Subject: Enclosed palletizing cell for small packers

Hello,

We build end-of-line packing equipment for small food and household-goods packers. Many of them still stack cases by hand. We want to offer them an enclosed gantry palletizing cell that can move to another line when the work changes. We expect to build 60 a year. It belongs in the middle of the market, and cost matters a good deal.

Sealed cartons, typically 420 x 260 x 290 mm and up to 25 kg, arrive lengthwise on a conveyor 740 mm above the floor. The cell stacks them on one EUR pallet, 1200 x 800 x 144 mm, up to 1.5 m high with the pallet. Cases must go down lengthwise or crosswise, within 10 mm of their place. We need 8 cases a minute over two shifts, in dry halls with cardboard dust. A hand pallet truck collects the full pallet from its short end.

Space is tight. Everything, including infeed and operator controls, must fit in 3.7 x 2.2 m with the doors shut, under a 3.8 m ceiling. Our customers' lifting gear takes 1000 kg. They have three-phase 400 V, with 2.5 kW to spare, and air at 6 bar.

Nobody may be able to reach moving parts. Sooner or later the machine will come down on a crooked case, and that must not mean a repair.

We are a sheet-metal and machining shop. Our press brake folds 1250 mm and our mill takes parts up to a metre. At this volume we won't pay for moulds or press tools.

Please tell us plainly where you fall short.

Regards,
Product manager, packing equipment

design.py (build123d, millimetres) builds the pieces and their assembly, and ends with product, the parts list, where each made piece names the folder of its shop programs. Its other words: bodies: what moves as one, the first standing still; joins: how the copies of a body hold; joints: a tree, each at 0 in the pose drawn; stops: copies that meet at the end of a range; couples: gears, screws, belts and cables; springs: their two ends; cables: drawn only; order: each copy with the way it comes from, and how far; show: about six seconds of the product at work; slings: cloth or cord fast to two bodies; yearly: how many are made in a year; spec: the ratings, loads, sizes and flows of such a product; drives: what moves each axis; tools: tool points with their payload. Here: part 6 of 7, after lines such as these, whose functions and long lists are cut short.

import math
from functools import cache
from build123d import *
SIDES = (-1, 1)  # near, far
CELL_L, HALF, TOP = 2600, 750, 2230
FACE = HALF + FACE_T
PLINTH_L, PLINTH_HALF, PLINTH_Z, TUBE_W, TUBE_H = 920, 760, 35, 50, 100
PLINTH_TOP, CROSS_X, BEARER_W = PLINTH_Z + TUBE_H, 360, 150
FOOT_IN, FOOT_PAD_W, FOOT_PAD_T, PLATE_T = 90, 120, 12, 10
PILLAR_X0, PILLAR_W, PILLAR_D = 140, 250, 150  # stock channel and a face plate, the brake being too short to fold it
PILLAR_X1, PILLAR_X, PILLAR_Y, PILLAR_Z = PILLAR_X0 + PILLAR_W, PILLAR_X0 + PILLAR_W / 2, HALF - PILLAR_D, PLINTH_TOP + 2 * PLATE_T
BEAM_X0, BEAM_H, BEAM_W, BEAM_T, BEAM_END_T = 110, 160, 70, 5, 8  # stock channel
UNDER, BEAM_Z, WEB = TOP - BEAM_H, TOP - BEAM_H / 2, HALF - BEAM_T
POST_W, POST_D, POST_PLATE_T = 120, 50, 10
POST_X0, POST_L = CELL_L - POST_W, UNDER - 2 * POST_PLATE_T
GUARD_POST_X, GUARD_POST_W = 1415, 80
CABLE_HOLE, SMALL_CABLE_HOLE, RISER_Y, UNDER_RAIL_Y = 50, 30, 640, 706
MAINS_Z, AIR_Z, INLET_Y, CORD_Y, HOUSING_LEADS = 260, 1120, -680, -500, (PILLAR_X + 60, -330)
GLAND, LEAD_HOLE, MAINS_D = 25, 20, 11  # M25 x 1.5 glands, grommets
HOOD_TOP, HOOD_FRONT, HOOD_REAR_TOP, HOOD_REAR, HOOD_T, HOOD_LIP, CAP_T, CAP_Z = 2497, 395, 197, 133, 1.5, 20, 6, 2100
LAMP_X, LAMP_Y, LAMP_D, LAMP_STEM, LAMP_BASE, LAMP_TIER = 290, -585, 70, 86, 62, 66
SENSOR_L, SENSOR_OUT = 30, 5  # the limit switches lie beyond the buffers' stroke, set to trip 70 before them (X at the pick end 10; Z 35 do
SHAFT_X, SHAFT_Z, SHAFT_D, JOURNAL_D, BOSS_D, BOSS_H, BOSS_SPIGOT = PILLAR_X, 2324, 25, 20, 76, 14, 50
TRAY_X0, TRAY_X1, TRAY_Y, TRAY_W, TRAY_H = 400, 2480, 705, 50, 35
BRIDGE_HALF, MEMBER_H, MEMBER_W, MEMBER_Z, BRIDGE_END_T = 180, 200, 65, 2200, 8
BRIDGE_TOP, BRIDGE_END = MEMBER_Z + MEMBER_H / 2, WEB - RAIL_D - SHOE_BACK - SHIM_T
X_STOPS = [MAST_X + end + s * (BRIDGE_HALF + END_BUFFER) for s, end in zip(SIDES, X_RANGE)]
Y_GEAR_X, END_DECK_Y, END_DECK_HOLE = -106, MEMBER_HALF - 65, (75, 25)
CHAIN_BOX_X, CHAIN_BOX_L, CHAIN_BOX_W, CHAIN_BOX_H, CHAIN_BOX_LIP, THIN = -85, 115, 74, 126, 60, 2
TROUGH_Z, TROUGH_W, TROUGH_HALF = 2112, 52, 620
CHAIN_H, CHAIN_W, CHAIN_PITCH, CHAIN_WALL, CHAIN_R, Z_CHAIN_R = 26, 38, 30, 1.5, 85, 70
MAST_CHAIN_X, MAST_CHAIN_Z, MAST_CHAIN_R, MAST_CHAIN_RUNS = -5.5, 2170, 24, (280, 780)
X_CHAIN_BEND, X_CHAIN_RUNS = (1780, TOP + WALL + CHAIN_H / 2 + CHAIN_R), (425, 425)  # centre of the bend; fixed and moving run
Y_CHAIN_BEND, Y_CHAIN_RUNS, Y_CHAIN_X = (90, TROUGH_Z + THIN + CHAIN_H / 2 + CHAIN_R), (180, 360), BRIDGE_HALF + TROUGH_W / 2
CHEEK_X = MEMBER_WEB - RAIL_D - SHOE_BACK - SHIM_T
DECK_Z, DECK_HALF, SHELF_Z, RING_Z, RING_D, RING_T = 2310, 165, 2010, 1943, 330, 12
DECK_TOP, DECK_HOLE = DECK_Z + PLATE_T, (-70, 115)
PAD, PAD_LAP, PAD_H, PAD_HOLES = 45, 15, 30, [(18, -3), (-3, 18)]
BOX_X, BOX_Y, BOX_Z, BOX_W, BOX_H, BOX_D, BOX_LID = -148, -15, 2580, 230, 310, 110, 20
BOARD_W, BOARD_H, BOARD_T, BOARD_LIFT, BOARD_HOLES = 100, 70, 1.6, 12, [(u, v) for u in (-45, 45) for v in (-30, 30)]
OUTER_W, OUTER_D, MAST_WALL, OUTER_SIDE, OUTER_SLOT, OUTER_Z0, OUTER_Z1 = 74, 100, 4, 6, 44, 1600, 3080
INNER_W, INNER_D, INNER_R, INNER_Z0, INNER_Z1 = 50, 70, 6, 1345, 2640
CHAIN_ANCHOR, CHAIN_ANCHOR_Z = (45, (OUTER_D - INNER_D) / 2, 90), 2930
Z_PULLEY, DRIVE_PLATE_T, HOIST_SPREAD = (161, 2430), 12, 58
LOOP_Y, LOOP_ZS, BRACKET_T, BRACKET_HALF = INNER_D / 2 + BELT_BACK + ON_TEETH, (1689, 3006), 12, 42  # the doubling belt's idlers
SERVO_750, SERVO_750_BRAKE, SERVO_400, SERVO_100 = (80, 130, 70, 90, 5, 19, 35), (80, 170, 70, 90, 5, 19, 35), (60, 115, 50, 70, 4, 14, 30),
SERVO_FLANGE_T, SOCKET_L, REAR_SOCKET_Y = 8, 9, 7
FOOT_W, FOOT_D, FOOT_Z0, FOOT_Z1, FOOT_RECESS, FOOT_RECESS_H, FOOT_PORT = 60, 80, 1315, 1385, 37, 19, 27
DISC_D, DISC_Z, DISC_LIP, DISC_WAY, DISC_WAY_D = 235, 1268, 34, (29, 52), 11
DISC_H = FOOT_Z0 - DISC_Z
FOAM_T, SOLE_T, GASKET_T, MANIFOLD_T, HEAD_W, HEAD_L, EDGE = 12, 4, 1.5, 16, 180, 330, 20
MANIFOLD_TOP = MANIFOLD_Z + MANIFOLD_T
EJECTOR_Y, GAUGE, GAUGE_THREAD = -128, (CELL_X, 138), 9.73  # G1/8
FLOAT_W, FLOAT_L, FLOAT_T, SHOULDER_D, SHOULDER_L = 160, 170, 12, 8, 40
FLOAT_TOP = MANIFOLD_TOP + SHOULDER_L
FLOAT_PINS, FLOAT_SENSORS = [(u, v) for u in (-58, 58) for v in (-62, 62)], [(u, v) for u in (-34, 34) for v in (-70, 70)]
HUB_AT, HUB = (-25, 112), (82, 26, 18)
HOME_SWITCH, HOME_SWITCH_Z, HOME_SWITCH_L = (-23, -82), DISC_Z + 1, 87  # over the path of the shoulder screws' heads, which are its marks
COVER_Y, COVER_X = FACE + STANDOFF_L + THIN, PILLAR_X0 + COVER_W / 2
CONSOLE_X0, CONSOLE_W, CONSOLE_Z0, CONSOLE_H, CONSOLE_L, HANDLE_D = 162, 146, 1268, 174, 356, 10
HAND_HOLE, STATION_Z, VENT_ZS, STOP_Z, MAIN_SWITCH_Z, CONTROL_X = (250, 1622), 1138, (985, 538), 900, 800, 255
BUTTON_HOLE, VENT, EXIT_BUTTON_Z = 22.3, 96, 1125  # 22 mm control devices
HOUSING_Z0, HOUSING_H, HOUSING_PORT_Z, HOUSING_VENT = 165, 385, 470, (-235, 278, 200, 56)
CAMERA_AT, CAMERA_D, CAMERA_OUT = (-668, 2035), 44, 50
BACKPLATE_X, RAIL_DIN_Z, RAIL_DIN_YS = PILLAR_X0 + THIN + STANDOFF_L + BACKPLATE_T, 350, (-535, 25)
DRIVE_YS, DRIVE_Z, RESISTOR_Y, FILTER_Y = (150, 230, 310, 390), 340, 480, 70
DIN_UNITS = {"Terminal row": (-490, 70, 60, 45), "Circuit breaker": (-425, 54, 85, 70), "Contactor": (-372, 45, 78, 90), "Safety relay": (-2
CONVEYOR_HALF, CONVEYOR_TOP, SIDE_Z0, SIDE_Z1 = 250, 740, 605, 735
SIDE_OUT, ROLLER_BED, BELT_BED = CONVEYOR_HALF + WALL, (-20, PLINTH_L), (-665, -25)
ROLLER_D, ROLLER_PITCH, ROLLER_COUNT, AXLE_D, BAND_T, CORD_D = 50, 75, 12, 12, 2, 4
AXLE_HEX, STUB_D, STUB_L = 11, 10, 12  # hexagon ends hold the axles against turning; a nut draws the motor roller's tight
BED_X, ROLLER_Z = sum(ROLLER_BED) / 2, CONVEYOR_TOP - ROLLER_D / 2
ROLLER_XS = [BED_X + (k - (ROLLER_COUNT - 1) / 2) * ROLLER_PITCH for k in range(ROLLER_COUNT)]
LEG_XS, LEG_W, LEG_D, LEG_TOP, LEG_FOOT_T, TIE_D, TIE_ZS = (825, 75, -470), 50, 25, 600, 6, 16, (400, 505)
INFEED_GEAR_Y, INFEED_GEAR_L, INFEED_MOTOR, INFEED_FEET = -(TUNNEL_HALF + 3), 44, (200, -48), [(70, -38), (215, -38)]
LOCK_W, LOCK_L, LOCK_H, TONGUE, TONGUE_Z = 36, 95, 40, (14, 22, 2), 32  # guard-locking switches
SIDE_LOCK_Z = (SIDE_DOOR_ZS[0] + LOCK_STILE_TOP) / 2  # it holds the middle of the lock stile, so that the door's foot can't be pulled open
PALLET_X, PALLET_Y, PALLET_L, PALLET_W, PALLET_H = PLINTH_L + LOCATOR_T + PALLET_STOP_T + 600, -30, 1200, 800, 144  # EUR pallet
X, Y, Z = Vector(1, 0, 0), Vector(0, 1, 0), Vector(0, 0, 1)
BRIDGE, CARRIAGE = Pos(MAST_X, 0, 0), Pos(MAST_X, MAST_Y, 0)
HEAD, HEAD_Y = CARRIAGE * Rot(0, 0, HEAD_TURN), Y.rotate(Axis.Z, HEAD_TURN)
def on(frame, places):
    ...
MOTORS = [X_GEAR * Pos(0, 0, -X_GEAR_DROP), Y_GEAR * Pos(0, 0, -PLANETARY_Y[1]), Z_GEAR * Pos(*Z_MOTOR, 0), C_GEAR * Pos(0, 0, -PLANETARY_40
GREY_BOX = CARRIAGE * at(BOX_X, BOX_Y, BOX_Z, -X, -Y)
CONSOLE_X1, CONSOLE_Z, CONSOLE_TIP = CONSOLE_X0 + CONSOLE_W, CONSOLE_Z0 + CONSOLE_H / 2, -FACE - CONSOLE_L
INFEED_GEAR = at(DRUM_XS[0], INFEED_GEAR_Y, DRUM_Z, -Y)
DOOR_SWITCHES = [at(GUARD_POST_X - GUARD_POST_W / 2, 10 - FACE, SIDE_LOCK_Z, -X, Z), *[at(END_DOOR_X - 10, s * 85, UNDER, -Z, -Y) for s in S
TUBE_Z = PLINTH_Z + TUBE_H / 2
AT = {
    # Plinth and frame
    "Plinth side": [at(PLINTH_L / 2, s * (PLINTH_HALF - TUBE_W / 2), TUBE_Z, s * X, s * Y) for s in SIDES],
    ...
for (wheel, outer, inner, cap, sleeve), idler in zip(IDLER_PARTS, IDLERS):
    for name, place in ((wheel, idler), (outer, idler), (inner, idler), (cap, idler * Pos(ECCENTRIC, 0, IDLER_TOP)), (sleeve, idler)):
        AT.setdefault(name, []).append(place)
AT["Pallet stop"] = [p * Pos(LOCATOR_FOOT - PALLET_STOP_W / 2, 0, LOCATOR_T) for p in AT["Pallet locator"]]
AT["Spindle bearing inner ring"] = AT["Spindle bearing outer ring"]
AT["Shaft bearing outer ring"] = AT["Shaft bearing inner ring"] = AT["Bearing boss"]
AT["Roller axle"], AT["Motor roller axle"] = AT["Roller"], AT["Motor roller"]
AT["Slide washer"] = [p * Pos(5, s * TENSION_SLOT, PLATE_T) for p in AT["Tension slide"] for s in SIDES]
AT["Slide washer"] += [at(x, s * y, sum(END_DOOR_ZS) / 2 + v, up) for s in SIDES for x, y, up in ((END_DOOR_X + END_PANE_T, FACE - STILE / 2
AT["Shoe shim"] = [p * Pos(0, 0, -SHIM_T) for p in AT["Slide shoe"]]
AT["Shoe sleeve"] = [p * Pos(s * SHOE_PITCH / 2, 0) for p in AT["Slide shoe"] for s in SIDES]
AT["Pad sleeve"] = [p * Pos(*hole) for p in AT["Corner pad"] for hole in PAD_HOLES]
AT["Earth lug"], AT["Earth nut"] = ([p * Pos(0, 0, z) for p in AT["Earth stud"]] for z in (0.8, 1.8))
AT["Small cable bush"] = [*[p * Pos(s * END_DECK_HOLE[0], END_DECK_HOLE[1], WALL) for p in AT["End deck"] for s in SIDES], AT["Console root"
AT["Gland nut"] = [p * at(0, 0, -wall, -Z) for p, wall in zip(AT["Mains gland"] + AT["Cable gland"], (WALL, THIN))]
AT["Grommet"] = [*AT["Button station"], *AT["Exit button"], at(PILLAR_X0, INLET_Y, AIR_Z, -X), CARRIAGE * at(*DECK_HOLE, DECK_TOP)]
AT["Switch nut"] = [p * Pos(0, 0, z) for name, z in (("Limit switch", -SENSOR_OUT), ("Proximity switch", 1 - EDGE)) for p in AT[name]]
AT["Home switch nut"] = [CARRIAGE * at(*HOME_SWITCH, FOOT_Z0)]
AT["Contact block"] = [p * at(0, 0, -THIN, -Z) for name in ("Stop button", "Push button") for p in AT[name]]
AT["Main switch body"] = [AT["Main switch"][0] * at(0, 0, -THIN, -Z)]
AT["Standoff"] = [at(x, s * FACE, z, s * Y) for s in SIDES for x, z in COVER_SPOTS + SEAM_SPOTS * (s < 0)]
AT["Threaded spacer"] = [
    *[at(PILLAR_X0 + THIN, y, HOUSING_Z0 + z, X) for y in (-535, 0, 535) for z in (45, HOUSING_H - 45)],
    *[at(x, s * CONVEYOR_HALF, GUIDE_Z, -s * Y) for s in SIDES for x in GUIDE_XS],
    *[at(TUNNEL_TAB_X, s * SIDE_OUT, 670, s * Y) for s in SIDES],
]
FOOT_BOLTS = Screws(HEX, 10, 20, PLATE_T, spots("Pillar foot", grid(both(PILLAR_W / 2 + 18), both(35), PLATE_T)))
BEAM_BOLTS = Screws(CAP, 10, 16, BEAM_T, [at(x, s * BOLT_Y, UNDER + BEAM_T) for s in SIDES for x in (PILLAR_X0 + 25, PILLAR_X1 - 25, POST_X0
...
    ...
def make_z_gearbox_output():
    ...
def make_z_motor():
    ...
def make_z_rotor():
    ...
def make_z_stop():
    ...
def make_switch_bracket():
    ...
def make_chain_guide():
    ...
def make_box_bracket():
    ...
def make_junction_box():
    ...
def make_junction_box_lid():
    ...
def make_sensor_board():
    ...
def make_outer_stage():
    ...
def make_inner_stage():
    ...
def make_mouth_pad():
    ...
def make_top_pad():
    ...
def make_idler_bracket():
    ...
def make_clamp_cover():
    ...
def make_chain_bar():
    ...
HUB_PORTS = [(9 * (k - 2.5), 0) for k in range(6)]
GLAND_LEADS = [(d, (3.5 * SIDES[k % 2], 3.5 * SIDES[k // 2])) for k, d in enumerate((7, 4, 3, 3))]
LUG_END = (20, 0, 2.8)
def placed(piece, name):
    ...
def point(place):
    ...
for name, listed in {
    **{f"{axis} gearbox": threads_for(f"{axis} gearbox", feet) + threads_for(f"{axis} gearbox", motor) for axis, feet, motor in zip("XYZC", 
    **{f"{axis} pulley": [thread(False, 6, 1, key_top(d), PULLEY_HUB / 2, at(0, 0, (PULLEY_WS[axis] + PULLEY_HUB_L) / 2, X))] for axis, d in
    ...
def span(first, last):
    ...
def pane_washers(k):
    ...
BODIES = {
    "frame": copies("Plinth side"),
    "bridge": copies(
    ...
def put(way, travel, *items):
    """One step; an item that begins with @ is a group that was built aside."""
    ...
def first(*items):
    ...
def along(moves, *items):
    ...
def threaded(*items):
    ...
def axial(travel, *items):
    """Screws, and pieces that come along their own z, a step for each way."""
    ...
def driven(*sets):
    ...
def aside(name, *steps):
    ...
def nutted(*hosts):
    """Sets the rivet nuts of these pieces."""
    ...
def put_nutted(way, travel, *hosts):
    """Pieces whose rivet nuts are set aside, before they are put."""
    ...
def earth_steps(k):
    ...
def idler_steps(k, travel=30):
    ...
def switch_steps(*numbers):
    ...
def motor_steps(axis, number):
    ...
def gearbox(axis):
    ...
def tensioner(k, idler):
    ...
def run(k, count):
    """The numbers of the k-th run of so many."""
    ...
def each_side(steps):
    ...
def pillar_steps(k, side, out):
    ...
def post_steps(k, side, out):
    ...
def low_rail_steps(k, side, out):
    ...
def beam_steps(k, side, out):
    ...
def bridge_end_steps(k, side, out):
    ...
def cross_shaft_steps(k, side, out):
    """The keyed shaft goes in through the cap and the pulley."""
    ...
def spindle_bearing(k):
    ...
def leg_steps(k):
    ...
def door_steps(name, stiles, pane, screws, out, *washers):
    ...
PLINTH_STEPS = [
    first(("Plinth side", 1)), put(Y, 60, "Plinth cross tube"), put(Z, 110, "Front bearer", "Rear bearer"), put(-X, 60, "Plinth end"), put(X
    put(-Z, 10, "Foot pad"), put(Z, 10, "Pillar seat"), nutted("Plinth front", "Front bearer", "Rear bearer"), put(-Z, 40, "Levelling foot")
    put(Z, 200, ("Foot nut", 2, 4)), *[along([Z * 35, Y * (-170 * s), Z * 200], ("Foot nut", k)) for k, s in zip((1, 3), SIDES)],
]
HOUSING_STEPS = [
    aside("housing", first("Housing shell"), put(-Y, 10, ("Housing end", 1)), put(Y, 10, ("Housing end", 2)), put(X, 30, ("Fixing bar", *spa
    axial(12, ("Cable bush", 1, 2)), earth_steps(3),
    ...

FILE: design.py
DECK_STEPS = [
    first("Deck"), put(-Z, 10, ("Corner pad", *span(5, 8))), axial(PAD_H + 2, ("Pad sleeve", *span(9, 16))), put(Z, 10, ("Grommet", 4)), driven((PAD_SCREWS, *span(9, 16))),
    aside("z drive", first("Drive plate"), put(-Y, 70, *gearbox("Z")), driven(Z_GEAR_SCREWS), put(Y, 55, "Z pulley"), axial(25, (PULLEY_SCREWS, 4)), motor_steps("Z", 2), idler_steps(8), idler_steps(9), put(-Y, 75, "Drive foot"), driven(DRIVE_PLATE_SCREWS)), put(Z, 10, "@z drive"), driven(DRIVE_FOOT_SCREWS),
    put(Z, 10, "Z stop", "Switch bracket", "Box bracket"), put_nutted(Z, 10, "Chain guide"), driven(Z_STOP_SCREWS, SWITCH_BRACKET_SCREWS, GUIDE_FOOT_SCREWS, BRACKET_FOOT_SCREWS), axial(12, ("Buffer", 2)), switch_steps(6),
    put(-X, 10, "Junction box"), driven(BOX_SCREWS), put(-X, 100, "Sensor board"), driven(BOARD_SCREWS), put(-X, 10, "Junction box lid"),
]
MAST_STEPS = [
    first("Outer stage"), *[along([X * -s * (OUTER_SIDE + 1), Z * -200], ("Mouth pad", k + 1)) for k, s in enumerate(SIDES)],
    aside("inner stage", first("Inner stage"), nutted("Inner stage"), axial(-20, "Top pad"), threaded("Mast chain"), axial(INNER_D, MAST_CHAIN_FIXED)), put(Z, OUTER_Z1 - INNER_Z0 + 10, "@inner stage"),
    put(Z, OUTER_Z1 - CHAIN_ANCHOR_Z + 10, "Chain anchor"), put(-Y, 10, "Anchor cap"), driven(ANCHOR_CAP_SCREWS), axial(OUTER_D, MAST_CHAIN_MOVING), put(Z, 70, "Chain bar"), driven(CHAIN_BAR_SCREWS),
]
CARRIAGE_STEPS = [
    first("Shelf"), put(Z, 10, ("Corner pad", *span(1, 4)), "Belt anchor"), axial(PAD_H + 2, ("Pad sleeve", *span(1, 8))), driven((PAD_SCREWS, *span(1, 8)), ANCHOR_SCREWS), axial(12, ("Buffer", 1)), switch_steps(5),
    put(-X, 10, ("Cheek", 1)), aside("front cheek", first(("Cheek", 2)), put(-X, 10, "Striker bar"), driven(STRIKER_SCREWS)), put(X, 50, "@front cheek"), driven(SHELF_SCREWS), axial(10, ("Shoe shim", *span(5, 8))), axial(10, ("Slide shoe", *span(5, 8))), axial(30, ("Shoe sleeve", *span(9, 16))), driven(Y_SHOE_SCREWS), put(-X, 10, ("Belt arm", 3)), driven(Y_ARM_SCREWS),
    aside("deck", *DECK_STEPS), put(Z, 40, "@deck"), driven(DECK_SCREWS), put(-Z, 10, "Guard ring"), driven(RING_SCREWS),
    threaded("Doubling belt"), put(-Y, 20, ("Joining clamp", 4)), driven((CLAMP_SCREWS, *run(4, 4))),
    aside("mast", *MAST_STEPS), put(Z, LOOP_ZS[1] - INNER_Z0 + 50, "@mast"), along([20 * Y, 80 * X], "Belt clamp"), driven(INNER_CLAMP_SCREWS),
    *[aside(f"loop end {k}", first(("Idler bracket", k)), idler_steps(9 + k)) + put(Y, 100, f"@loop end {k}") + driven((IDLER_BRACKET_SCREWS, *run(k, 4))) for k in (1, 2)],
    put(X, 10, "Wide belt clamp"), threaded("Z belt"), put(X, 10, "Clamp cover"), driven(Z_CLAMP_SCREWS), threaded("Z chain"), driven(Z_CHAIN_FIXED, Z_CHAIN_MOVING),
]
BRIDGE_STEPS = [
    aside("carriage", *CARRIAGE_STEPS), first("@carriage"), threaded("Y belt"), put(-Z, 10, ("Joining clamp", 3)), driven((CLAMP_SCREWS, *run(3, 4))),
    aside("rear member", first("Rear member"), put(X, 70, ("Member end", 1, 2)), nutted("Rear member"), put_nutted(X, 70, ("Y rail", 1), ("Y rail", 2)), driven((Y_RAIL_SCREWS, *run(1, 8))), tensioner(3, 7)), put(-X, 80, "@rear member"),
    each_side(bridge_end_steps), driven((TENSION_SCREWS, 3)),
    aside("y drive", first("Y gear bracket"), put(X, 70, *gearbox("Y")), driven(Y_GEAR_SCREWS), motor_steps("Y", 1), put(-X, 50, "Y pulley"), axial(25, (PULLEY_SCREWS, 3))), along([60 * X, 200 * Z], "@y drive"), driven(Y_BRACKET_SCREWS),
    aside("front member", first("Front member"), put(-X, 70, ("Member end", 3, 4), "Y stop plate"), nutted("Front member"), put_nutted(-X, 100, ("Y rail", 3), ("Y rail", 4)), driven((Y_RAIL_SCREWS, *run(2, 8))), axial(12, ("End buffer", 5, 6)), switch_steps(3, 4), put_nutted(X, 10, "Chain trough"), driven(TROUGH_SCREWS)), put(X, 120, "@front member"), driven((BRIDGE_SCREWS, 3, 4, 7, 8)),
    each_side(lambda k, side, out: put(out, 10, ("Belt arm", k))), driven(X_ARM_SCREWS),
    put(Z, 10, "End deck"), driven(END_DECK_SCREWS), axial(10, ("Small cable bush", *span(1, 4))), put_nutted(Z, 40, ("Chain box", 1), ("Chain box", 2)), driven(CHAIN_BOX_SCREWS), threaded("Y chain"), driven(Y_CHAIN_FIXED, Y_CHAIN_MOVING),
    threaded("X belt"), put(-Z, 10, ("Joining clamp", 1, 2)), driven((CLAMP_SCREWS, *run(1, 8))),
]
HEAD_STEPS = [
    first("Manifold"), put(-Z, 10, "Gasket"), put(-Z, 10, "Sole plate"), driven(SOLE_SCREWS), put(-Z, 10, "Grip foam"), put(Z, 10, "Edge bar"), put(-HEAD_Y, 10, ("Head end", 1)), put(HEAD_Y, 10, ("Head end", 2)), driven(HEAD_END_SCREWS),
    axial(10, ("Photocell", 3)), driven((PHOTOCELL_SCREWS, 5, 6)), put(Z, 10, "Port seal"), put(Z, 10, "Ejector", "Sensor hub", "Vacuum gauge", "Overload spring"), driven(EJECTOR_SCREWS, HUB_SCREWS),
    aside("float", first("Float plate"), put(Z, 10, "Spindle"), driven(SPINDLE_SCREWS), switch_steps()), put(Z, 40, "@float"), put(Z, 60, "Shoulder screw"),
    aside("disc", first("Turn disc"), spindle_bearing(1), put(Z, DISC_H, "Bearing spacer", "Spindle spacer"), spindle_bearing(2)), put(Z, 70, "@disc"), put(Z, 15, "Spindle nut"),
    aside("foot", first("Mast foot"), put(Z, 80, *gearbox("C")), driven(C_GEAR_SCREWS), motor_steps("C", 3)), put(Z, 30, "@foot"), axial(80, DISC_SCREWS), aside("home switch", first("Home switch"), put(-Z, 55, "Home switch nut")), put(Z, 55, "@home switch"),
]
COVER_STEPS = [
    aside("console", first("Console case"), put(Y, 10, "Console root"), put(-Y, 10, "Console tip"), put(-Y, 10, "Console handle"), put(X, 30, ("Fixing bar", 9, 10))), put(-Y, 10, "@console"), axial(40, CONSOLE_SCREWS), axial(10, ("Small cable bush", 5)), put(X, 80, "Panel PC", "Panel screen"), driven(PANEL_SCREWS),
    axial(10, "Standoff"),
    aside("controls", first("Control cover"), axial(10, ("Earth stud", 4)), nutted("Control cover"), earth_steps(4), put(-Y, 10, ("Grommet", 1)), put(-Y, 20, "Stop button", "Push button", "Main switch", "Button station", "Filter grille"), put(Y, 15, "Contact block", "Main switch body"), driven(STATION_SCREWS, GRILLE_SCREWS)), put(-Y, 80, "@controls"),
    put(-Y, CONSOLE_L + 80, "Console cover"), put(-Y, 40, "Top cover"), put(Y, 40, "Lower far cover", "Upper far cover"), driven(COVER_SCREWS), put(-Y, 10, ("Grommet", 2)), axial(10, "Exit button", "Air service unit", "Camera"), driven(EXIT_BUTTON_SCREWS, AIR_UNIT_SCREWS), axial(CAMERA_OUT + CAMERA_D, CAMERA_SCREWS),
    put(X, 10, "Hood front"), aside("near hood", first("Near hood half"), put(Z, 15, "Signal base", "Blue lamp", "Green lamp", "Red lamp", "Signal cap"), put(-Z, 15, "Signal nut")), put(Z, 280, "@near hood"), put(Z, 280, "Far hood half"), driven(HOOD_SCREWS),
]
CONVEYOR_STEPS = [
    aside(
        "roller bed", first(("Roller frame", 1)), put(Y, 20, ("Roller", *span(1, ROLLER_COUNT - 1)), ("Roller axle", *span(1, ROLLER_COUNT - 1)), "Motor roller", "Motor roller axle"), threaded("Round belt"), put(Y, 40, ("Roller frame", 2)), axial(15, "Axle nut"), nutted("Roller frame"),
        put(X, 60, "Case stop"), driven(CASE_STOP_SCREWS), aside("hoop", first("Hoop"), put(Y, 10, ("Hoop tab", 1)), put(-Y, 10, ("Hoop tab", 2))), put(Z, 190, "@hoop"), driven(HOOP_SCREWS),
        axial(10, ("Photocell", 1), ("Threaded spacer", *span(7, 10))), driven((PHOTOCELL_SCREWS, 1, 2), (FRAME_SPACER_SCREWS, *span(1, 4))), put(Z, 30, "Case guide"), driven(GUIDE_SCREWS),
        leg_steps(1), put(-Z, 60, "@legs 1"), leg_steps(2), put(-Z, 60, "@legs 2"), driven((LEG_SCREWS, *span(1, 8)))),
]
ORDER = sum([
    *PLINTH_STEPS, each_side(pillar_steps), driven(FOOT_BOLTS), *HOUSING_STEPS, put(Z, 20, "Tower beam"), nutted("Tower beam"), axial(BEAM_H + 15, TOWER_BOLTS),
    aside("gantry", aside("bridge", *BRIDGE_STEPS), first("@bridge"), each_side(beam_steps), threaded("X chain"), driven(X_CHAIN_FIXED, X_CHAIN_MOVING)), put(Z, BEAM_H + 10, "@gantry"), axial(BEAM_H + 15, (BEAM_BOLTS, 1, 2, 5, 6)),
    each_side(post_steps), put(X, 10, "End beam"), driven(END_BEAM_SCREWS, (TENSION_SCREWS, 1, 2)),
    aside("x drive", first(*gearbox("X")), put(-Z, 10, "Gearbox seat"), driven(X_GEAR_SCREWS), motor_steps("X", 0)), put(Z, 140, "@x drive"), driven(SEAT_SCREWS), each_side(cross_shaft_steps),
    aside("head", *HEAD_STEPS), put(-Z, 180, "@head"), driven(FOOT_SCREWS),
    aside("guard post", first("Guard post"), put(Z, 10, "Guard post head"), put(-Z, 10, "Guard post foot"), nutted("Guard post")), put(-Y, 80, "@guard post"), driven(GUARD_POST_SCREWS), each_side(low_rail_steps),
    put(X, 10, "Pallet locator", ("Photocell", 2)), put(X, 10, "Pallet stop"), driven(LOCATOR_SCREWS, (PHOTOCELL_SCREWS, 3, 4)), *COVER_STEPS,
    *CONVEYOR_STEPS, along([Z * 440, X * 100], "@roller bed"), driven(*[(LEG_FOOT_SCREWS, *run(k, 4)) for k in (1, 2)]),
    aside(
        "infeed", first("Far belt frame"), nutted("Far belt frame"), put(Y, 15, ("Drum bearing", 2)), put(-Y, 30, "Drive drum", ("Roller", ROLLER_COUNT), ("Roller axle", ROLLER_COUNT)), put_nutted(-Y, 30, "Slider bed"), threaded("Infeed belt"),
        put_nutted(-Y, 100, "Near belt frame"), put(-Y, 100, ("Drum bearing", 1)), driven(DRUM_SCREWS, BED_SCREWS), leg_steps(3), put(-Z, 60, "@legs 3"), driven((LEG_SCREWS, *span(9, 12))),
        put(Z, 10, "Drum key"), put(-Y, 50, "Infeed gearbox", "Infeed output", "Infeed motor"), driven(INFEED_SCREWS),
        aside("surround", first("Surround top"), put(-Z, 40, "Surround leg"), nutted("Surround leg")), put(Z, 130, "@surround"), driven(SURROUND_SCREWS), axial(10, ("Threaded spacer", 11, 12)), axial(45, (FRAME_SPACER_SCREWS, 5, 6))),
    put(-X, 20, "@infeed"), put(-Y, 10, ("Hinge plate", 1)), put(Y, 10, ("Hinge plate", 2)), driven(HINGE_PLATE_SCREWS),
    put_nutted(-X, 780, "Belt guard"), driven(BELT_GUARD_SCREWS),
    put(Y, 10, "Plough bracket"), driven(PLOUGH_BRACKET_SCREWS), put(Z, 10, "Plough arm"), driven(PLOUGH_CLAMP_SCREW), along([Z * 30, Y * -60, X * -900], "Plough"), driven(PLOUGH_SCREWS),
    along([X * -30, Z * 760], "Rear pane"), driven(REAR_PANE_SCREWS), put(Z, 640, "Tunnel"), driven(TUNNEL_SCREWS, TUNNEL_TAB_SCREWS),
    axial(10, "Door switch"), axial(50, SIDE_SWITCH_SCREWS, END_SWITCH_SCREWS), axial(10, "Pane spacer"), put(-Y, 10, ("Side pane", 1)), put(Y, 10, ("Side pane", 2)), put(X, 30, "Pane joiner"), put(X, 30, ("Side pane", 3)), axial(10, "Pane knob"), driven(KNOB_SCREWS),
    *[put(X * SIDES[1 - k % 2], 20, ("Pane clip", *run(k, 3))) for k in span(1, 4)], driven(POST_CLIP_SCREWS, CLIP_SCREWS),
    put(X, 1800, "Pallet"), put(Z, 300, ("Case", *span(1, 5))), put(-X, 1250, ("Case", 6)), put(-Z, 20, ("Case", 7)),
    door_steps("side door", ("Side hinge stile", "Side lock stile"), "Side door pane", SIDE_DOOR_SCREWS, -Y),
    each_side(lambda k, side, out: door_steps(f"{side.lower()} end door", (("End hinge stile", k), ("End lock stile", k)), ("End door pane", k), (END_DOOR_SCREWS, *run(k, 8)), X, pane_washers(k))),
], [])


# ================================================================ cables and air lines


def cable(d, *route, finish="black rubber"):
    """A lead through corner points, each rounded; a name says which body carries the points after it."""
    corners, body = [], "frame"
    for item in route:
        if isinstance(item, str):
            body = item
        else:
            corners.append((body, Vector(item.position if isinstance(item, Location) else item)))
    legs = [b - a for (_, a), (_, b) in zip(corners, corners[1:])]
    through = [(*corners[0], legs[0])]
    for k, (body, corner) in enumerate(corners[1:-1]):
        before, after = legs[k], legs[k + 1]
        reach = min(max(4 * d, 12), before.length / (2 if k else 1.05), after.length / (2 if k < len(legs) - 2 else 1.05))
        through += [(body, corner - before.normalized() * reach, before), (body, corner + after.normalized() * reach, after)]
    through.append((*corners[-1], legs[-1]))
    through = [p for p, following in zip(through, through[1:]) if (following[1] - p[1]).length > 0.5] + through[-1:]
    return {"d": d, "finish": finish, "through": [[body, point(p), point(way.normalized())] for body, p, way in through]}


def terminal(name, pole, row=1, number=1):
    """Out of a terminal of a unit on the rail."""
    _, width, height, depth = DIN_UNITS[name]
    return [AT[name][number - 1] * Pos(pole * width, row * (height / 2 - 8), z) for z in (depth - 20, depth + 25)]


def plug(name, number, depth, z):
    """Out of the terminal strip of a unit on the backplate."""
    return [AT[name][number - 1] * Pos(-18, z, depth + out) for out in (12, 45)]


def link(d, start, end):
    """From one terminal to another, in a bow before both."""
    front = max(start[1].position.X, end[1].position.X)
    return cable(d, start[0], *[(front, side[1].position.Y, side[1].position.Z) for side in (start, end)], end[0])


def riser(start, s, a, b, top):
    """From the housing through its port and up a pillar; a and b are the lead's lane."""
    x, y, _ = start[-1].position
    return [*start, (x, y, HOUSING_PORT_Z + a), (PILLAR_X + 2 * b, s * (PILLAR_Y - 70), HOUSING_PORT_Z + a), (PILLAR_X + 2 * b, s * (RISER_Y + a), HOUSING_PORT_Z + a), (PILLAR_X + 2 * b, s * (RISER_Y + a), top)]


def chain_bend(place, radius, a, b):
    """Round the bend of an energy chain, a across it and b inward."""
    return [place * Rot(0, 0, angle) * Pos(0, (b - radius) / math.cos(math.radians(11.25)), a) for angle in (11.25 + 22.5 * k for k in range(8))]


def to_bridge(start, s, a, b):
    level, y, side = X_CHAIN_BEND[1] - CHAIN_R + b, s * TRAY_Y - a, AT["X chain"][s > 0]
    return [*riser(start, s, a, b, level), (PILLAR_X1 - 50 + a, s * (RISER_Y + a), level), (PILLAR_X1 - 50 + a, y, level), (TRAY_X0 + 40, y, level), "bridge", *chain_bend(side, CHAIN_R, a, b), BRIDGE * Pos(CHAIN_BOX_X - 45 - a, y, level + 2 * (CHAIN_R - b))]

def to_carriage(start, a, b):
    level, y = Y_CHAIN_BEND[1] - CHAIN_R + b, a + 20 - TROUGH_HALF
    down = on(BRIDGE, [Pos(CHAIN_BOX_X - 45 - a, y, BRIDGE_TOP + 45 - b), Pos(Y_CHAIN_X + a, y, BRIDGE_TOP + 45 - b), Pos(Y_CHAIN_X + a, y, level), Pos(Y_CHAIN_X + a, 110 - TROUGH_HALF, level)])
    return [*to_bridge(start, -1, a, b), *down, "carriage", *chain_bend(AT["Y chain"][0], CHAIN_R, a, b), CARRIAGE * Pos(Y_CHAIN_X + a, -180 + b, level + 2 * (CHAIN_R - b))]


def over_deck(a, b):
    return on(CARRIAGE, [Pos(Y_CHAIN_X + a, -180 + b, DECK_TOP + 35 + a), Pos(90, b - 2 * Z_CHAIN_R, DECK_TOP + 35 + a)])


def down_mast(a, b, lane, beside):
    """Up the Z chain, through the mast chain at x = lane, and from its fixed end down beside it, at y = beside."""
    entry, fixed, x = MAST_CHAIN_Z + MAST_CHAIN_RUNS[1], MAST_CHAIN_Z + MAST_CHAIN_RUNS[0], INNER_W / 2 - MAST_WALL - 5
    start = on(CARRIAGE, [Pos(-a, b - 2 * Z_CHAIN_R, DECK_TOP + 35 + a), Pos(-a, b - 2 * Z_CHAIN_R, DECK_TOP + 150)])
    across = on(CARRIAGE, [Pos(-a, -b, entry + 55), Pos(lane, -MAST_CHAIN_R, entry + 20)])
    back = on(CARRIAGE, [Pos(lane, MAST_CHAIN_R, fixed + 50 + lane), Pos(x, beside, fixed + 50 + lane), Pos(x, beside, MAST_CHAIN_Z - 270)])
    return [*start, "outer stage", *chain_bend(AT["Z chain"][0], Z_CHAIN_R, a, b), *across, "inner stage", *chain_bend(AT["Mast chain"][0], MAST_CHAIN_R, MAST_CHAIN_X - lane, 0)[::-1], *back]


def from_box(a):
    """From the junction box to the foot of the Z chain."""
    return ["carriage", *gland(3)[::-1], CARRIAGE * Pos(BOX_X - 70, a - 140, DECK_TOP + 46), CARRIAGE * Pos(-90, -5 - 2 * Z_CHAIN_R, DECK_TOP + 35 + a)]


def round_spindle(s, turn):
    """Through the mast's foot and the disc, then in a loose spiral that winds up as the head turns."""
    count = round(turn / 30)
    spiral = [CARRIAGE * Rot(0, 0, 90 * s + 30 * k) * Pos(58 + 3 * k, 0, FLOAT_TOP + 10.5) for k in range(1, count)]
    return [CARRIAGE * Pos(0, s * (FOOT_PORT - 1), INNER_Z0 + 60), CARRIAGE * Pos(0, s * FOOT_PORT, FOOT_Z0 + 3), CARRIAGE * Pos(0, s * (DISC_WAY[1] + 1), DISC_Z - 6), *spiral[:count // 2], "spindle", *spiral[count // 2:], "head"]


def socket(number, encoder, out=45):
    """Into a motor's power or encoder socket."""
    size, length, *_ = (SERVO_750, SERVO_400, SERVO_750_BRAKE)[number]
    return [MOTORS[number] * Pos(0, size / 2 + SOCKET_L + v, 12 - length if encoder else -30) for v in (out, 0)]


def drive(number, encoder):
    return plug("Servo drive", number, 150, 45 if encoder else -45)


def gland(number):
    """Up into the junction box, to the board."""
    u = 50 * number - 125
    return on(GREY_BOX, [Pos(u, -BOX_H / 2 - 60, 45), Pos(u, -BOARD_H, 45), Pos(u / 2.5, -BOARD_H / 2 + 6, 45), Pos(u / 2.5, -BOARD_H / 2 + 6, BOARD_LIFT + BOARD_T)])


def tail(name, number, length=SENSOR_L, out=15):
    """Into the back of a switch."""
    return [AT[name][number - 1] * Pos(0, 0, -length - v) for v in (out, 0)]


def along_bridge(a, x):
    """From the far chain, along the rear member and down through the near end deck."""
    return on(BRIDGE, [Pos(-BRIDGE_HALF - 8, 600 + a, BRIDGE_TOP - 30 - a), Pos(-BRIDGE_HALF - 8, a - 600, BRIDGE_TOP - 30 - a), Pos(-BRIDGE_HALF - 8, a - 600, BRIDGE_TOP + 34), Pos(x + a / 2, a / 2 - BUSH_Y, BRIDGE_TOP + 34), Pos(x + a / 2, a / 2 - BUSH_Y, BRIDGE_TOP - 40)])


def far_end(a, b):
    return on(BRIDGE, [Pos(-BRIDGE_HALF - 8, 600 + a, BRIDGE_TOP + 60 - b)])


def under_rail(start, lane, x):
    """Along the near beam, under its lower rail."""
    y = -UNDER_RAIL_Y - 5 * lane
    return [*riser(start, -1, 5 * lane - 8, 9, UNDER + 25), (PILLAR_X + 65, y, UNDER + BEAM_T + 5), (x, y, UNDER + BEAM_T + 5)]


def out_of_housing(start, k):
    x, y, _ = start[-1].position
    hole = [centre + off for centre, off in zip(HOUSING_LEADS, GLAND_LEADS[k][1])]
    return [*start, (x, y, HOUSING_PORT_Z + 30), (*hole, HOUSING_PORT_Z + 30), (*hole, HOUSING_Z0 + HOUSING_H + 52 - 3 * k)]


def hub(port):
    """Down into a port of the head's sensor hub."""
    return ["head", *[AT["Sensor hub"][0] * Pos(*HUB_PORTS[port], HUB[2] + v) for v in (16, -6)]]


def lock(number, across=0):
    """Into the back of a door's lock."""
    return [DOOR_SWITCHES[number - 1] * Pos(across, LOCK_L + out, LOCK_H / 2) for out in (28, 0)]


def lug(number):
    """Into the barrel of an earth lug."""
    return [AT["Earth lug"][number - 1] * Pos(*LUG_END) * Pos(v, 0, v / 5) for v in (25, 0)]


AIR, EARTH, POWER, BUSH_Y = {"finish": "#3c64b4 plastic"}, {"finish": "#9cc81e plastic"}, 8, END_DECK_Y + END_DECK_HOLE[1]
SWITCH_BACK, CONTACTS = -COVER_Y + THIN + 62, -COVER_Y + THIN + 46
# Rails. 3 x 400 V, 6 A: mains, main switch, terminals, C10 breaker, two contactors in series, filter, four servo drives (3 A, 9 A peak; their DC links joined, with the braking resistor on drive 4); the infeed motor by its starter.
# Earth: from the terminal row to the rail and backplate, to a stud each on housing, housing door, near pillar and control cover, and by a core of its lead to each motor.
# 24 V, 10 A, from the power supply behind the breaker, through the fuse module: 4 A for safety relay, contactor coils, locks and Z brake; 2 A for the bus coupler with sensors, camera, signal tower and ejector valve; 3 A for the panel PC; 6 A for the roller drive.
# Drives 1 to 3 feed the X, Y and Z motors through 4 x 1 mm2 leads (the Z lead with a pair for the brake), drive 4, set to 1.5 A, the C motor through a screened 600 V lead of 4 x 0.34 mm2; each encoder has a lead of its own. The roller drive feeds the motor roller.
# The leads in the mast chain are high-flex ones with FEP cores: the C motor's two for bends of 5 diameters, the sensors' two for 4.
# The stop button and the three door switches lie in the safety relay's two channels. It cuts the roller drive's 24 V and gives the servo drives a quick stop; 0.3 s later it takes their STO inputs and the Z brake's 24 V away and drops both contactors. The vacuum stays on.
# The doors are locked by spring; the relay frees them once the drives report standstill. It starts again only from the exit button, outside the end doors, and only if both contactors' mirror contacts have closed.
# The bus coupler reads X and Y limit switches, buttons and the relay's state, and switches lamps and conveyors; the sensor board passes it the Z limits, home, overload, vacuum and measuring signals, and the ejector its valve signal.
# Air, 6 bar, 150 l/min, in 8 x 1.25 polyurethane hose for bends of R21 (0.8 bar lost): service unit, near pillar, the four chains, mast foot, ejector.
CABLES = [
    cable(MAINS_D, (-25, CORD_Y + 120, 6), (-25, CORD_Y, 6), (-25, CORD_Y, MAINS_Z), (PILLAR_X0 - 85, CORD_Y, MAINS_Z), (PILLAR_X0 - 85, INLET_Y, MAINS_Z), (PILLAR_X0 + 60, INLET_Y, MAINS_Z), (PILLAR_X0 + 60, INLET_Y + 20, MAIN_SWITCH_Z - 10), (CONTROL_X - 12, SWITCH_BACK + 60, MAIN_SWITCH_Z - 10), (CONTROL_X - 12, SWITCH_BACK, MAIN_SWITCH_Z - 10)),
    cable(9, *riser(terminal("Terminal row", -0.35), -1, -18, 0, MAIN_SWITCH_Z + 10), (CONTROL_X + 12, SWITCH_BACK, MAIN_SWITCH_Z + 10)),
    link(6, terminal("Terminal row", 0.35, -1), terminal("Circuit breaker", -1 / 3, -1)),
    link(6, terminal("Circuit breaker", 0), terminal("Contactor", -1 / 8)),
    link(6, terminal("Contactor", -1 / 8, -1), terminal("Contactor", -1 / 8, -1, 2)),
    cable(6, *terminal("Contactor", -1 / 8, 1, 2), (BACKPLATE_X + 160, -270, DRIVE_Z + 45), (BACKPLATE_X + 160, FILTER_Y - 60, DRIVE_Z + 45), *plug("Mains filter", 1, 70, 45)[::-1]),
    cable(6, *plug("Mains filter", 1, 70, -20), (BACKPLATE_X + 195, FILTER_Y - 18, DRIVE_Z - 20), *plug("Servo drive", 1, 150, -20)[::-1]),
    *[link(d, plug("Servo drive", k, 150, z + 10 * (k % 2)), plug("Servo drive", k + 1, 150, z + 10 * (k % 2))) for k in (1, 2, 3) for d, z in ((6, -15), (4, 15))],
    *[link(5, plug("Servo drive", k, 150, z), plug("Servo drive", k + 1, 150, z)) for k, z in ((1, -36), (2, -29), (3, -36))],  # the DC link
    cable(5, *plug("Servo drive", 4, 150, -30), (BACKPLATE_X + 195, RESISTOR_Y - 18, DRIVE_Z - 30), *plug("Braking resistor", 1, 45, -30)[::-1]),
    link(6, terminal("Circuit breaker", 1 / 3), terminal("Power supply", -3 / 8)),
    link(4, terminal("Power supply", 1 / 8), terminal("Fuse module", -3 / 8)),
    *[link(3, terminal("Fuse module", channel, row), terminal(*load)) for channel, row, load in ((-1 / 8, 1, ("Safety relay", 5 / 12)), (1 / 8, 1, ("Safety relay", 3 / 12)), (3 / 8, 1, ("Bus coupler", -11 / 24)), (3 / 8, -1, ("Bus coupler", -11 / 24, -1)))],
    *[link(3, terminal("Safety relay", pole, -1), terminal("Contactor", 3 / 8, -1, number)) for pole, number in ((-3 / 12, 1), (-5 / 12, 2))],
    link(3, terminal("Safety relay", -1 / 12, -1), terminal("Roller drive", -1 / 3, -1)),
    link(3, terminal("Safety relay", 1 / 12, -1), terminal("Bus coupler", -9 / 24, -1)),
    link(3, terminal("Bus coupler", -3 / 24, -1), terminal("Roller drive", 1 / 3, -1)),
    *[cable(3, *terminal("Safety relay", pole, -1), (BACKPLATE_X + 195, DIN_UNITS["Power supply"][0], DRIVE_Z - 56), *plug("Servo drive", number, 150, -56)[::-1]) for pole, number in ((3 / 12, 1), (5 / 12, 3))],
    *[link(3, plug("Servo drive", k, 150, z), plug("Servo drive", k + 1, 150, z)) for k, z in ((1, 35), (2, 56), (3, 35))],
    cable(4, *terminal("Bus coupler", 11 / 24, -1), (BACKPLATE_X + 195, -30, DRIVE_Z + 15), *plug("Servo drive", 1, 150, 15)[::-1]),
    cable(4, *terminal("Contactor", 1 / 8, 1, 2), (BACKPLATE_X + 150, -150, RAIL_DIN_Z + 70), *terminal("Motor starter", 0)[::-1]),
    link(3, terminal("Bus coupler", 11 / 24), terminal("Motor starter", -1 / 3, -1)),
    # Earth
    cable(4, *terminal("Terminal row", 0.15), (PILLAR_X + 80, -480, HOUSING_PORT_Z + 20), *lug(1), **EARTH),
    cable(4, *terminal("Terminal row", 0.25), (PILLAR_X + 40, -440, RAIL_DIN_Z - 90), (PILLAR_X1 - 40, -520, RAIL_DIN_Z - 90), *lug(2), **EARTH),
    cable(4, *riser(terminal("Terminal row", 0.05), -1, 0, -9, HOUSING_PORT_Z + 110), (PILLAR_X - 35, -FACE - 12, HOUSING_PORT_Z + 120), *lug(3), **EARTH),
    cable(4, *riser(terminal("Terminal row", -0.05), -1, 4, -5, STOP_Z - 40), (CONTROL_X - 55, -HALF, STOP_Z - 40), *lug(4), **EARTH),
    # Motors and encoders
    *[cable(d, *riser(drive(1, encoder), 1, a, -5, socket(0, encoder)[0].position.Z), *socket(0, encoder)) for d, encoder, a in ((POWER, False, 11), (6, True, -11))],
    *[cable(d, *to_bridge(drive(2, encoder), 1, a, 5), *far_end(a, 5), *along_bridge(a, 75), *socket(1, encoder, 20 if encoder else 45)) for d, encoder, a in ((POWER, False, -11), (6, True, 11))],

    *[cable(d, *to_carriage(drive(3, encoder), 11, b), CARRIAGE * Pos(Y_CHAIN_X + 11, b - 180, Z_PULLEY[1] + 114 - 2 * b), *socket(2, encoder, 45 - 2 * b)) for d, encoder, b in ((POWER, False, 5), (6, True, -5))],
    *[cable(d, *to_carriage(drive(4, s > 0), a, b), *over_deck(a, b), *down_mast(a, b, lane, beside), *[MOTORS[3] * Pos(0, s * REAR_SOCKET_Y, -SERVO_100[1] - SOCKET_L - out) for out in (150, 0)]) for d, s, a, b, lane, beside in ((4.8, -1, -11, -5, 5.4, -27), (4.2, 1, -6.5, 5, 0.6, -21.5))],
    # Switches on bridge, carriage and head
    cable(4, *to_bridge(terminal("Bus coupler", 9 / 24), 1, 0, 5), *far_end(0, 5), *along_bridge(0, -75), BRIDGE * Pos(CHEEK_X - PLATE_T / 2, -BUSH_Y, BRIDGE_TOP - 50), *tail("Limit switch", 3)),
    cable(4, *to_bridge(terminal("Bus coupler", 7 / 24), 1, 0, -5), *on(BRIDGE, [Pos(CHAIN_BOX_X - 45, BUSH_Y, BRIDGE_TOP + 25), Pos(75, BUSH_Y, BRIDGE_TOP + 25), Pos(75, BUSH_Y, BRIDGE_TOP - 50), Pos(CHEEK_X - PLATE_T / 2, BUSH_Y, BRIDGE_TOP - 50)]), *tail("Limit switch", 4)),
    cable(6, *to_carriage(terminal("Bus coupler", 5 / 24), 0, -5), *on(CARRIAGE, [Pos(Y_CHAIN_X, -185, DECK_TOP + 29), Pos(BOX_X - 45, -185, DECK_TOP + 29)]), *gland(4)),
    cable(5, *from_box(3), *down_mast(3, -5, -8, -5), CARRIAGE * Pos(-14, -26, INNER_Z0 + 200), CARRIAGE * Pos(-14, -26, INNER_Z0 + 90), *round_spindle(-1, 540), *hub(5)),
    *[cable(3, "spindle", *tail("Proximity switch", k + 1, out=5)[::-1], *[HEAD * Pos(x + math.copysign(10 if y < 0 else -10, x), v, FLOAT_TOP + 3) for v in (y + 10, FLOAT_L / 2 + 8)], *hub(k + 1)) for k, (x, y) in enumerate(FLOAT_SENSORS)],
    cable(3, "head", *on(HEAD, [Pos(-30, HEAD_L / 2 + 9, MANIFOLD_TOP + 19), Pos(-30, HEAD_L / 2 + 9, MANIFOLD_TOP + 34)]), *hub(0)),
    cable(4, "head", *on(HEAD, [Pos(0, y, MANIFOLD_TOP + z) for y, z in ((HUB_AT[1] - HUB[1] / 2, 6), (0, 3), (EJECTOR_Y + 26, 6))])),
    cable(3, *from_box(-3), *down_mast(-3, -5, -3.5, 2), *on(CARRIAGE, [Pos(14, -26, INNER_Z0 + 200), Pos(14, -26, INNER_Z0 + 90), Pos(0, -FOOT_PORT, INNER_Z0 + 60), Pos(0, -FOOT_PORT, FOOT_Z0 + 1.6), Pos(8, -68, FOOT_Z0 + 1.6), Pos(8, -68, DISC_Z + 110), Pos(*HOME_SWITCH, DISC_Z + 110), Pos(*HOME_SWITCH, HOME_SWITCH_Z + HOME_SWITCH_L)])),
    cable(3, "carriage", *tail("Limit switch", 5, out=45)[::-1], *on(CARRIAGE, [Pos(*DECK_HOLE, SHELF_Z + 120), Pos(*DECK_HOLE, DECK_TOP + 20), Pos(BOX_X - 45, DECK_HOLE[1], DECK_TOP + 20)]), *gland(1)),
    cable(3, "carriage", *tail("Limit switch", 6, out=40)[::-1], *on(CARRIAGE, [Pos(-72, -8, DECK_TOP + 40), Pos(-72, 100, DECK_TOP + 40), Pos(BOX_X - 20, 100, DECK_TOP + 40)]), *gland(2)),
    # Controls, lamps and guards
    cable(6, *riser(terminal("Bus coupler", 3 / 24), -1, 18, 0, CONSOLE_Z), (CONSOLE_X0 + CONSOLE_W / 2, -HALF + 30, CONSOLE_Z), (CONSOLE_X0 + CONSOLE_W / 2 + 8, -FACE - 33, CONSOLE_Z)),
    cable(4, *riser(terminal("Safety relay", -5 / 12), -1, 8, -9, STOP_Z), (CONTROL_X, CONTACTS + 30, STOP_Z), (CONTROL_X, CONTACTS, STOP_Z)),
    *[cable(3, *riser(terminal("Bus coupler", k / 24), -1, -4 * k, -9, STOP_Z + 4), (CONTROL_X + 48 * k, CONTACTS + 30, STOP_Z + 4), (CONTROL_X + 48 * k, CONTACTS, STOP_Z + 4)) for k in SIDES],
    cable(4, *riser(terminal("Bus coupler", -3 / 24), -1, -10, -9, STATION_Z), (CONTROL_X + 15, -HALF + 30, STATION_Z), (CONTROL_X + 15, -COVER_Y - 20, STATION_Z)),
    cable(5, *riser(terminal("Bus coupler", -5 / 24), -1, -18, 4, TOP), (LAMP_X, LAMP_Y, SHAFT_Z - 30), (LAMP_X, LAMP_Y, HOOD_TOP + LAMP_STEM)),
    cable(4, *under_rail(terminal("Bus coupler", -7 / 24), 0, PILLAR_X1 + 30), (PILLAR_X1 + 45, -660, UNDER + 15), *tail("Limit switch", 1)),
    cable(4, *under_rail(terminal("Safety relay", -3 / 12), 1, GUARD_POST_X - 100), *[(GUARD_POST_X + u, y, z) for u, y, z in ((-60, -668, UNDER + 10), (-60, -668, UNDER - 25), (-30, -702, UNDER - 90), (-30, -702, SIDE_LOCK_Z + 110))], *[DOOR_SWITCHES[0] * Pos(LOCK_W / 2 + out, LOCK_L - 20, LOCK_H / 2) for out in (35, 0)]),  # tied to the guard post
    cable(4, *under_rail(terminal("Bus coupler", -9 / 24), 2, X_STOPS[1] + 28), (X_STOPS[1] + 40, -660, UNDER + 12), *tail("Limit switch", 2, out=30)),
    cable(4, *under_rail(terminal("Safety relay", -1 / 12), 3, POST_X0 + POST_W / 2), (POST_X0 + POST_W / 2, -665, UNDER + 10), (CELL_L - 3, -630, UNDER + 10), (CELL_L - 3, -190, UNDER + 10), (CELL_L - 86, -150, UNDER - 20), *lock(2, 8)),
    cable(4, *lock(2, -8)[::-1], *lock(3, 8)),
    cable(3, *under_rail(terminal("Safety relay", 1 / 12), 4, POST_X0 + POST_W / 2), (POST_X0 + POST_W / 2, POST_D / 2 - HALF, EXIT_BUTTON_Z), (POST_X0 + POST_W / 2, -FACE - 20, EXIT_BUTTON_Z)),
    cable(3, *riser(terminal("Bus coupler", 1 / 24, -1), -1, -14, -4, CAMERA_AT[1] - 60), (PILLAR_X1 - 40, *CAMERA_AT), (PILLAR_X1, *CAMERA_AT)),
    # Conveyors
    cable(7, *out_of_housing(terminal("Motor starter", 1 / 3), 0), (PILLAR_X0 + 60, -235, SIDE_Z0 - 25), (BELT_BED[1] - 100, -235, SIDE_Z0 - 45), (-250, -380, SIDE_Z0 - 70), *[INFEED_GEAR * Pos(INFEED_MOTOR[0] + u, INFEED_MOTOR[1] - 75, INFEED_GEAR_L + 50) for u in (80, 35)]),
    cable(4, *out_of_housing(terminal("Roller drive", 0), 1), (LEG_XS[0] - 60, -295, SIDE_Z0 - 20), (ROLLER_XS[-1], -295, SIDE_Z0), (ROLLER_XS[-1], -295, ROLLER_Z), (ROLLER_XS[-1], -SIDE_OUT - STUB_L, ROLLER_Z)),
    cable(3, *out_of_housing(terminal("Bus coupler", -5 / 24, -1), 2), (PILLAR_X1 + 60, -200, SIDE_Z0 - 15), *[(ROLLER_BED[1] - 18, y, z) for y, z in ((200, SIDE_Z0 - 15), (200, 705), (SIDE_OUT - 8, 735), (SIDE_OUT - 8, 754.5))]),
    cable(3, *out_of_housing(terminal("Bus coupler", -7 / 24, -1), 3), (PILLAR_X1 + 15, -300, HOUSING_Z0 + HOUSING_H + 20), (PILLAR_X1 + 15, 330, HOUSING_Z0 + HOUSING_H - 20), (PILLAR_X1 + 15, 330, PLINTH_TOP + 2), (PLINTH_L - 25, 330, PLINTH_TOP + 2), (PLINTH_L - 25, PALLET_Y, PLINTH_TOP + 2), (PLINTH_L + 7, PALLET_Y, PLINTH_TOP + 8), (PLINTH_L + 7, PALLET_Y, TUBE_Z + 15.5)),
    # Air
    cable(8, (PILLAR_X0 - 31, INLET_Y + 25, 1028), (PILLAR_X0 - 31, INLET_Y + 60, 1028), (PILLAR_X0 - 55, INLET_Y + 60, AIR_Z), (PILLAR_X0 - 55, INLET_Y, AIR_Z), (PILLAR_X0 + 50, INLET_Y, AIR_Z), (PILLAR_X + 10, -RISER_Y, AIR_Z + 120), *to_carriage([Pos()], 0, 5)[4:], *over_deck(0, 5), *down_mast(11, 5, -14.8, -14), CARRIAGE * Pos(0, FOOT_PORT - 1, INNER_Z0 + 350), *round_spindle(1, 480), HEAD * Pos(-30, EJECTOR_Y + 10, FLOAT_TOP + 22), HEAD * Pos(-30, EJECTOR_Y + 10, FLOAT_TOP), **AIR),
]


if __name__ == "__main__":
    assembly = Compound(children=[
        *placed(make_plinth_side(), "Plinth side"),  # Plinth side
        *placed(make_plinth_end(), "Plinth end"),  # Plinth end
        *placed(make_plinth_front(), "Plinth front"),  # Plinth front
        *placed(make_plinth_cross_tube(), "Plinth cross tube"),  # Plinth cross tube
        *placed(make_front_bearer(), "Front bearer"),  # Front bearer
        *placed(make_rear_bearer(), "Rear bearer"),  # Rear bearer
        *placed(make_foot_pad(), "Foot pad"),  # Foot pad
        *placed(make_levelling_foot(), "Levelling foot"),  # Levelling foot
        *placed(make_foot_nut(), "Foot nut"),  # Foot nut
        *placed(make_pillar_seat(), "Pillar seat"),  # Pillar seat
        *placed(make_pillar_foot(), "Pillar foot"),  # Pillar foot
        *placed(make_near_pillar(), "Near pillar"),  # Near pillar
        *placed(make_far_pillar(), "Far pillar"),  # Far pillar
        *placed(make_near_pillar_face(), "Near pillar face"),  # Near pillar face
        *placed(make_far_pillar_face(), "Far pillar face"),  # Far pillar face
        *placed(make_pillar_head(), "Pillar head"),  # Pillar head
        *placed(make_dowel(), "Dowel"),  # Dowel
        *placed(make_near_beam(), "Near beam"),  # Near beam
        *placed(make_far_beam(), "Far beam"),  # Far beam
        *placed(make_beam_end(), "Beam end"),  # Beam end
        *placed(make_beam_cap(), "Beam cap"),  # Beam cap
        *placed(make_x_stop_plate(), "X stop plate"),  # X stop plate
        *placed(make_tower_beam(), "Tower beam"),  # Tower beam
        *placed(make_end_beam(), "End beam"),  # End beam
        *placed(make_near_post(), "Near post"),  # Near post
        *placed(make_far_post(), "Far post"),  # Far post
        *placed(make_near_post_face(), "Near post face"),  # Near post face
        *placed(make_far_post_face(), "Far post face"),  # Far post face
        *placed(make_post_head(), "Post head"),  # Post head
        *placed(make_post_foot(), "Post foot"),  # Post foot
        *placed(make_guard_post_foot(), "Guard post foot"),  # Guard post foot
        *placed(make_guard_post(), "Guard post"),  # Guard post
        *placed(make_guard_post_head(), "Guard post head"),  # Guard post head
        *placed(make_near_low_rail(), "Near low rail"),  # Near low rail
        *placed(make_far_low_rail(), "Far low rail"),  # Far low rail
        *placed(make_rail_tab(), "Rail tab"),  # Rail tab
        *placed(make_pallet_locator(), "Pallet locator"),  # Pallet locator
        *placed(make_x_rail(), "X rail"),  # X rail
        *placed(make_chain_tray(), "Chain tray"),  # Chain tray
        *placed(make_idler_plate(), "Idler plate"),  # Idler plate
        *placed(make_tension_slide(), "Tension slide"),  # Tension slide
        *placed(make_gearbox_seat(), "Gearbox seat"),  # Gearbox seat
        *placed(make_x_gearbox(), "X gearbox"),  # X gearbox
        *placed(make_x_gearbox_input(), "X gearbox input"),  # X gearbox input
        *placed(make_x_gearbox_output(), "X gearbox output"),  # X gearbox output
        *placed(make_x_motor(), "X motor"),  # X motor
        *placed(make_x_rotor(), "X rotor"),  # X rotor
        *placed(make_half_shaft(), "Half shaft"),  # Half shaft
        *placed(make_shaft_key(), "Shaft key"),  # Shaft key
        *placed(make_x_pulley(), "X pulley"),  # X pulley
        *placed(make_x_belt(), "X belt"),  # X belt
        *placed(make_hood_cap(), "Hood cap"),  # Hood cap
        *placed(make_bearing_boss(), "Bearing boss"),  # Bearing boss
        *placed(make_near_hood_half(), "Near hood half"),  # Near hood half
        *placed(make_far_hood_half(), "Far hood half"),  # Far hood half
        *placed(make_hood_front(), "Hood front"),  # Hood front
        *placed(make_fixing_bar(), "Fixing bar"),  # Fixing bar
        *placed(make_signal_base(), "Signal base"),  # Signal base
        *placed(make_signal_nut(), "Signal nut"),  # Signal nut
        *placed(make_blue_lamp(), "Blue lamp"),  # Blue lamp
        *placed(make_green_lamp(), "Green lamp"),  # Green lamp
        *placed(make_red_lamp(), "Red lamp"),  # Red lamp
        *placed(make_signal_cap(), "Signal cap"),  # Signal cap
        *placed(make_x_chain(), "X chain"),  # X chain
        *placed(make_rear_member(), "Rear member"),  # Rear member
        *placed(make_front_member(), "Front member"),  # Front member
        *placed(make_member_end(), "Member end"),  # Member end
        *placed(make_y_stop_plate(), "Y stop plate"),  # Y stop plate
        *placed(make_y_rail(), "Y rail"),  # Y rail
        *placed(make_near_bridge_end(), "Near bridge end"),  # Near bridge end
        *placed(make_far_bridge_end(), "Far bridge end"),  # Far bridge end
        *placed(make_slide_shoe(), "Slide shoe"),  # Slide shoe
        *placed(make_belt_arm(), "Belt arm"),  # Belt arm
        *placed(make_joining_clamp(), "Joining clamp"),  # Joining clamp
        *placed(make_belt_clamp(), "Belt clamp"),  # Belt clamp
        *placed(make_wide_belt_clamp(), "Wide belt clamp"),  # Wide belt clamp
        *placed(make_end_deck(), "End deck"),  # End deck
        *placed(make_chain_box(), "Chain box"),  # Chain box
        *placed(make_chain_trough(), "Chain trough"),  # Chain trough
        *placed(make_y_gear_bracket(), "Y gear bracket"),  # Y gear bracket
        *placed(make_y_gearbox(), "Y gearbox"),  # Y gearbox
        *placed(make_y_gearbox_input(), "Y gearbox input"),  # Y gearbox input
        *placed(make_y_gearbox_output(), "Y gearbox output"),  # Y gearbox output
        *placed(make_y_motor(), "Y motor"),  # Y motor
        *placed(make_y_rotor(), "Y rotor"),  # Y rotor
        *placed(make_y_pulley(), "Y pulley"),  # Y pulley
        *placed(make_y_belt(), "Y belt"),  # Y belt
        *placed(make_y_chain(), "Y chain"),  # Y chain
        *placed(make_cheek(), "Cheek"),  # Cheek
        *placed(make_striker_bar(), "Striker bar"),  # Striker bar
        *placed(make_deck(), "Deck"),  # Deck
        *placed(make_shelf(), "Shelf"),  # Shelf
        *placed(make_guard_ring(), "Guard ring"),  # Guard ring
        *placed(make_corner_pad(), "Corner pad"),  # Corner pad
        *placed(make_belt_anchor(), "Belt anchor"),  # Belt anchor
        *placed(make_drive_plate(), "Drive plate"),  # Drive plate
        *placed(make_drive_foot(), "Drive foot"),  # Drive foot
        *placed(make_z_gearbox(), "Z gearbox"),  # Z gearbox
        *placed(make_z_gearbox_input(), "Z gearbox input"),  # Z gearbox input
        *placed(make_z_gearbox_output(), "Z gearbox output"),  # Z gearbox output
        *placed(make_z_motor(), "Z motor"),  # Z motor
        *placed(make_z_rotor(), "Z rotor"),  # Z rotor
        *placed(make_z_pulley(), "Z pulley"),  # Z pulley
        *placed(make_z_stop(), "Z stop"),  # Z stop
        *placed(make_switch_bracket(), "Switch bracket"),  # Switch bracket
        *placed(make_chain_guide(), "Chain guide"),  # Chain guide
        *placed(make_box_bracket(), "Box bracket"),  # Box bracket
        *placed(make_junction_box(), "Junction box"),  # Junction box
        *placed(make_junction_box_lid(), "Junction box lid"),  # Junction box lid
        *placed(make_sensor_board(), "Sensor board"),  # Sensor board
        *placed(make_z_chain(), "Z chain"),  # Z chain
        *placed(make_outer_stage(), "Outer stage"),  # Outer stage
        *placed(make_inner_stage(), "Inner stage"),  # Inner stage
        *placed(make_mouth_pad(), "Mouth pad"),  # Mouth pad
        *placed(make_top_pad(), "Top pad"),  # Top pad
        *placed(make_idler_bracket(), "Idler bracket"),  # Idler bracket
        *placed(make_clamp_cover(), "Clamp cover"),  # Clamp cover
        *placed(make_chain_bar(), "Chain bar"),  # Chain bar
        *placed(make_mast_chain(), "Mast chain"),  # Mast chain
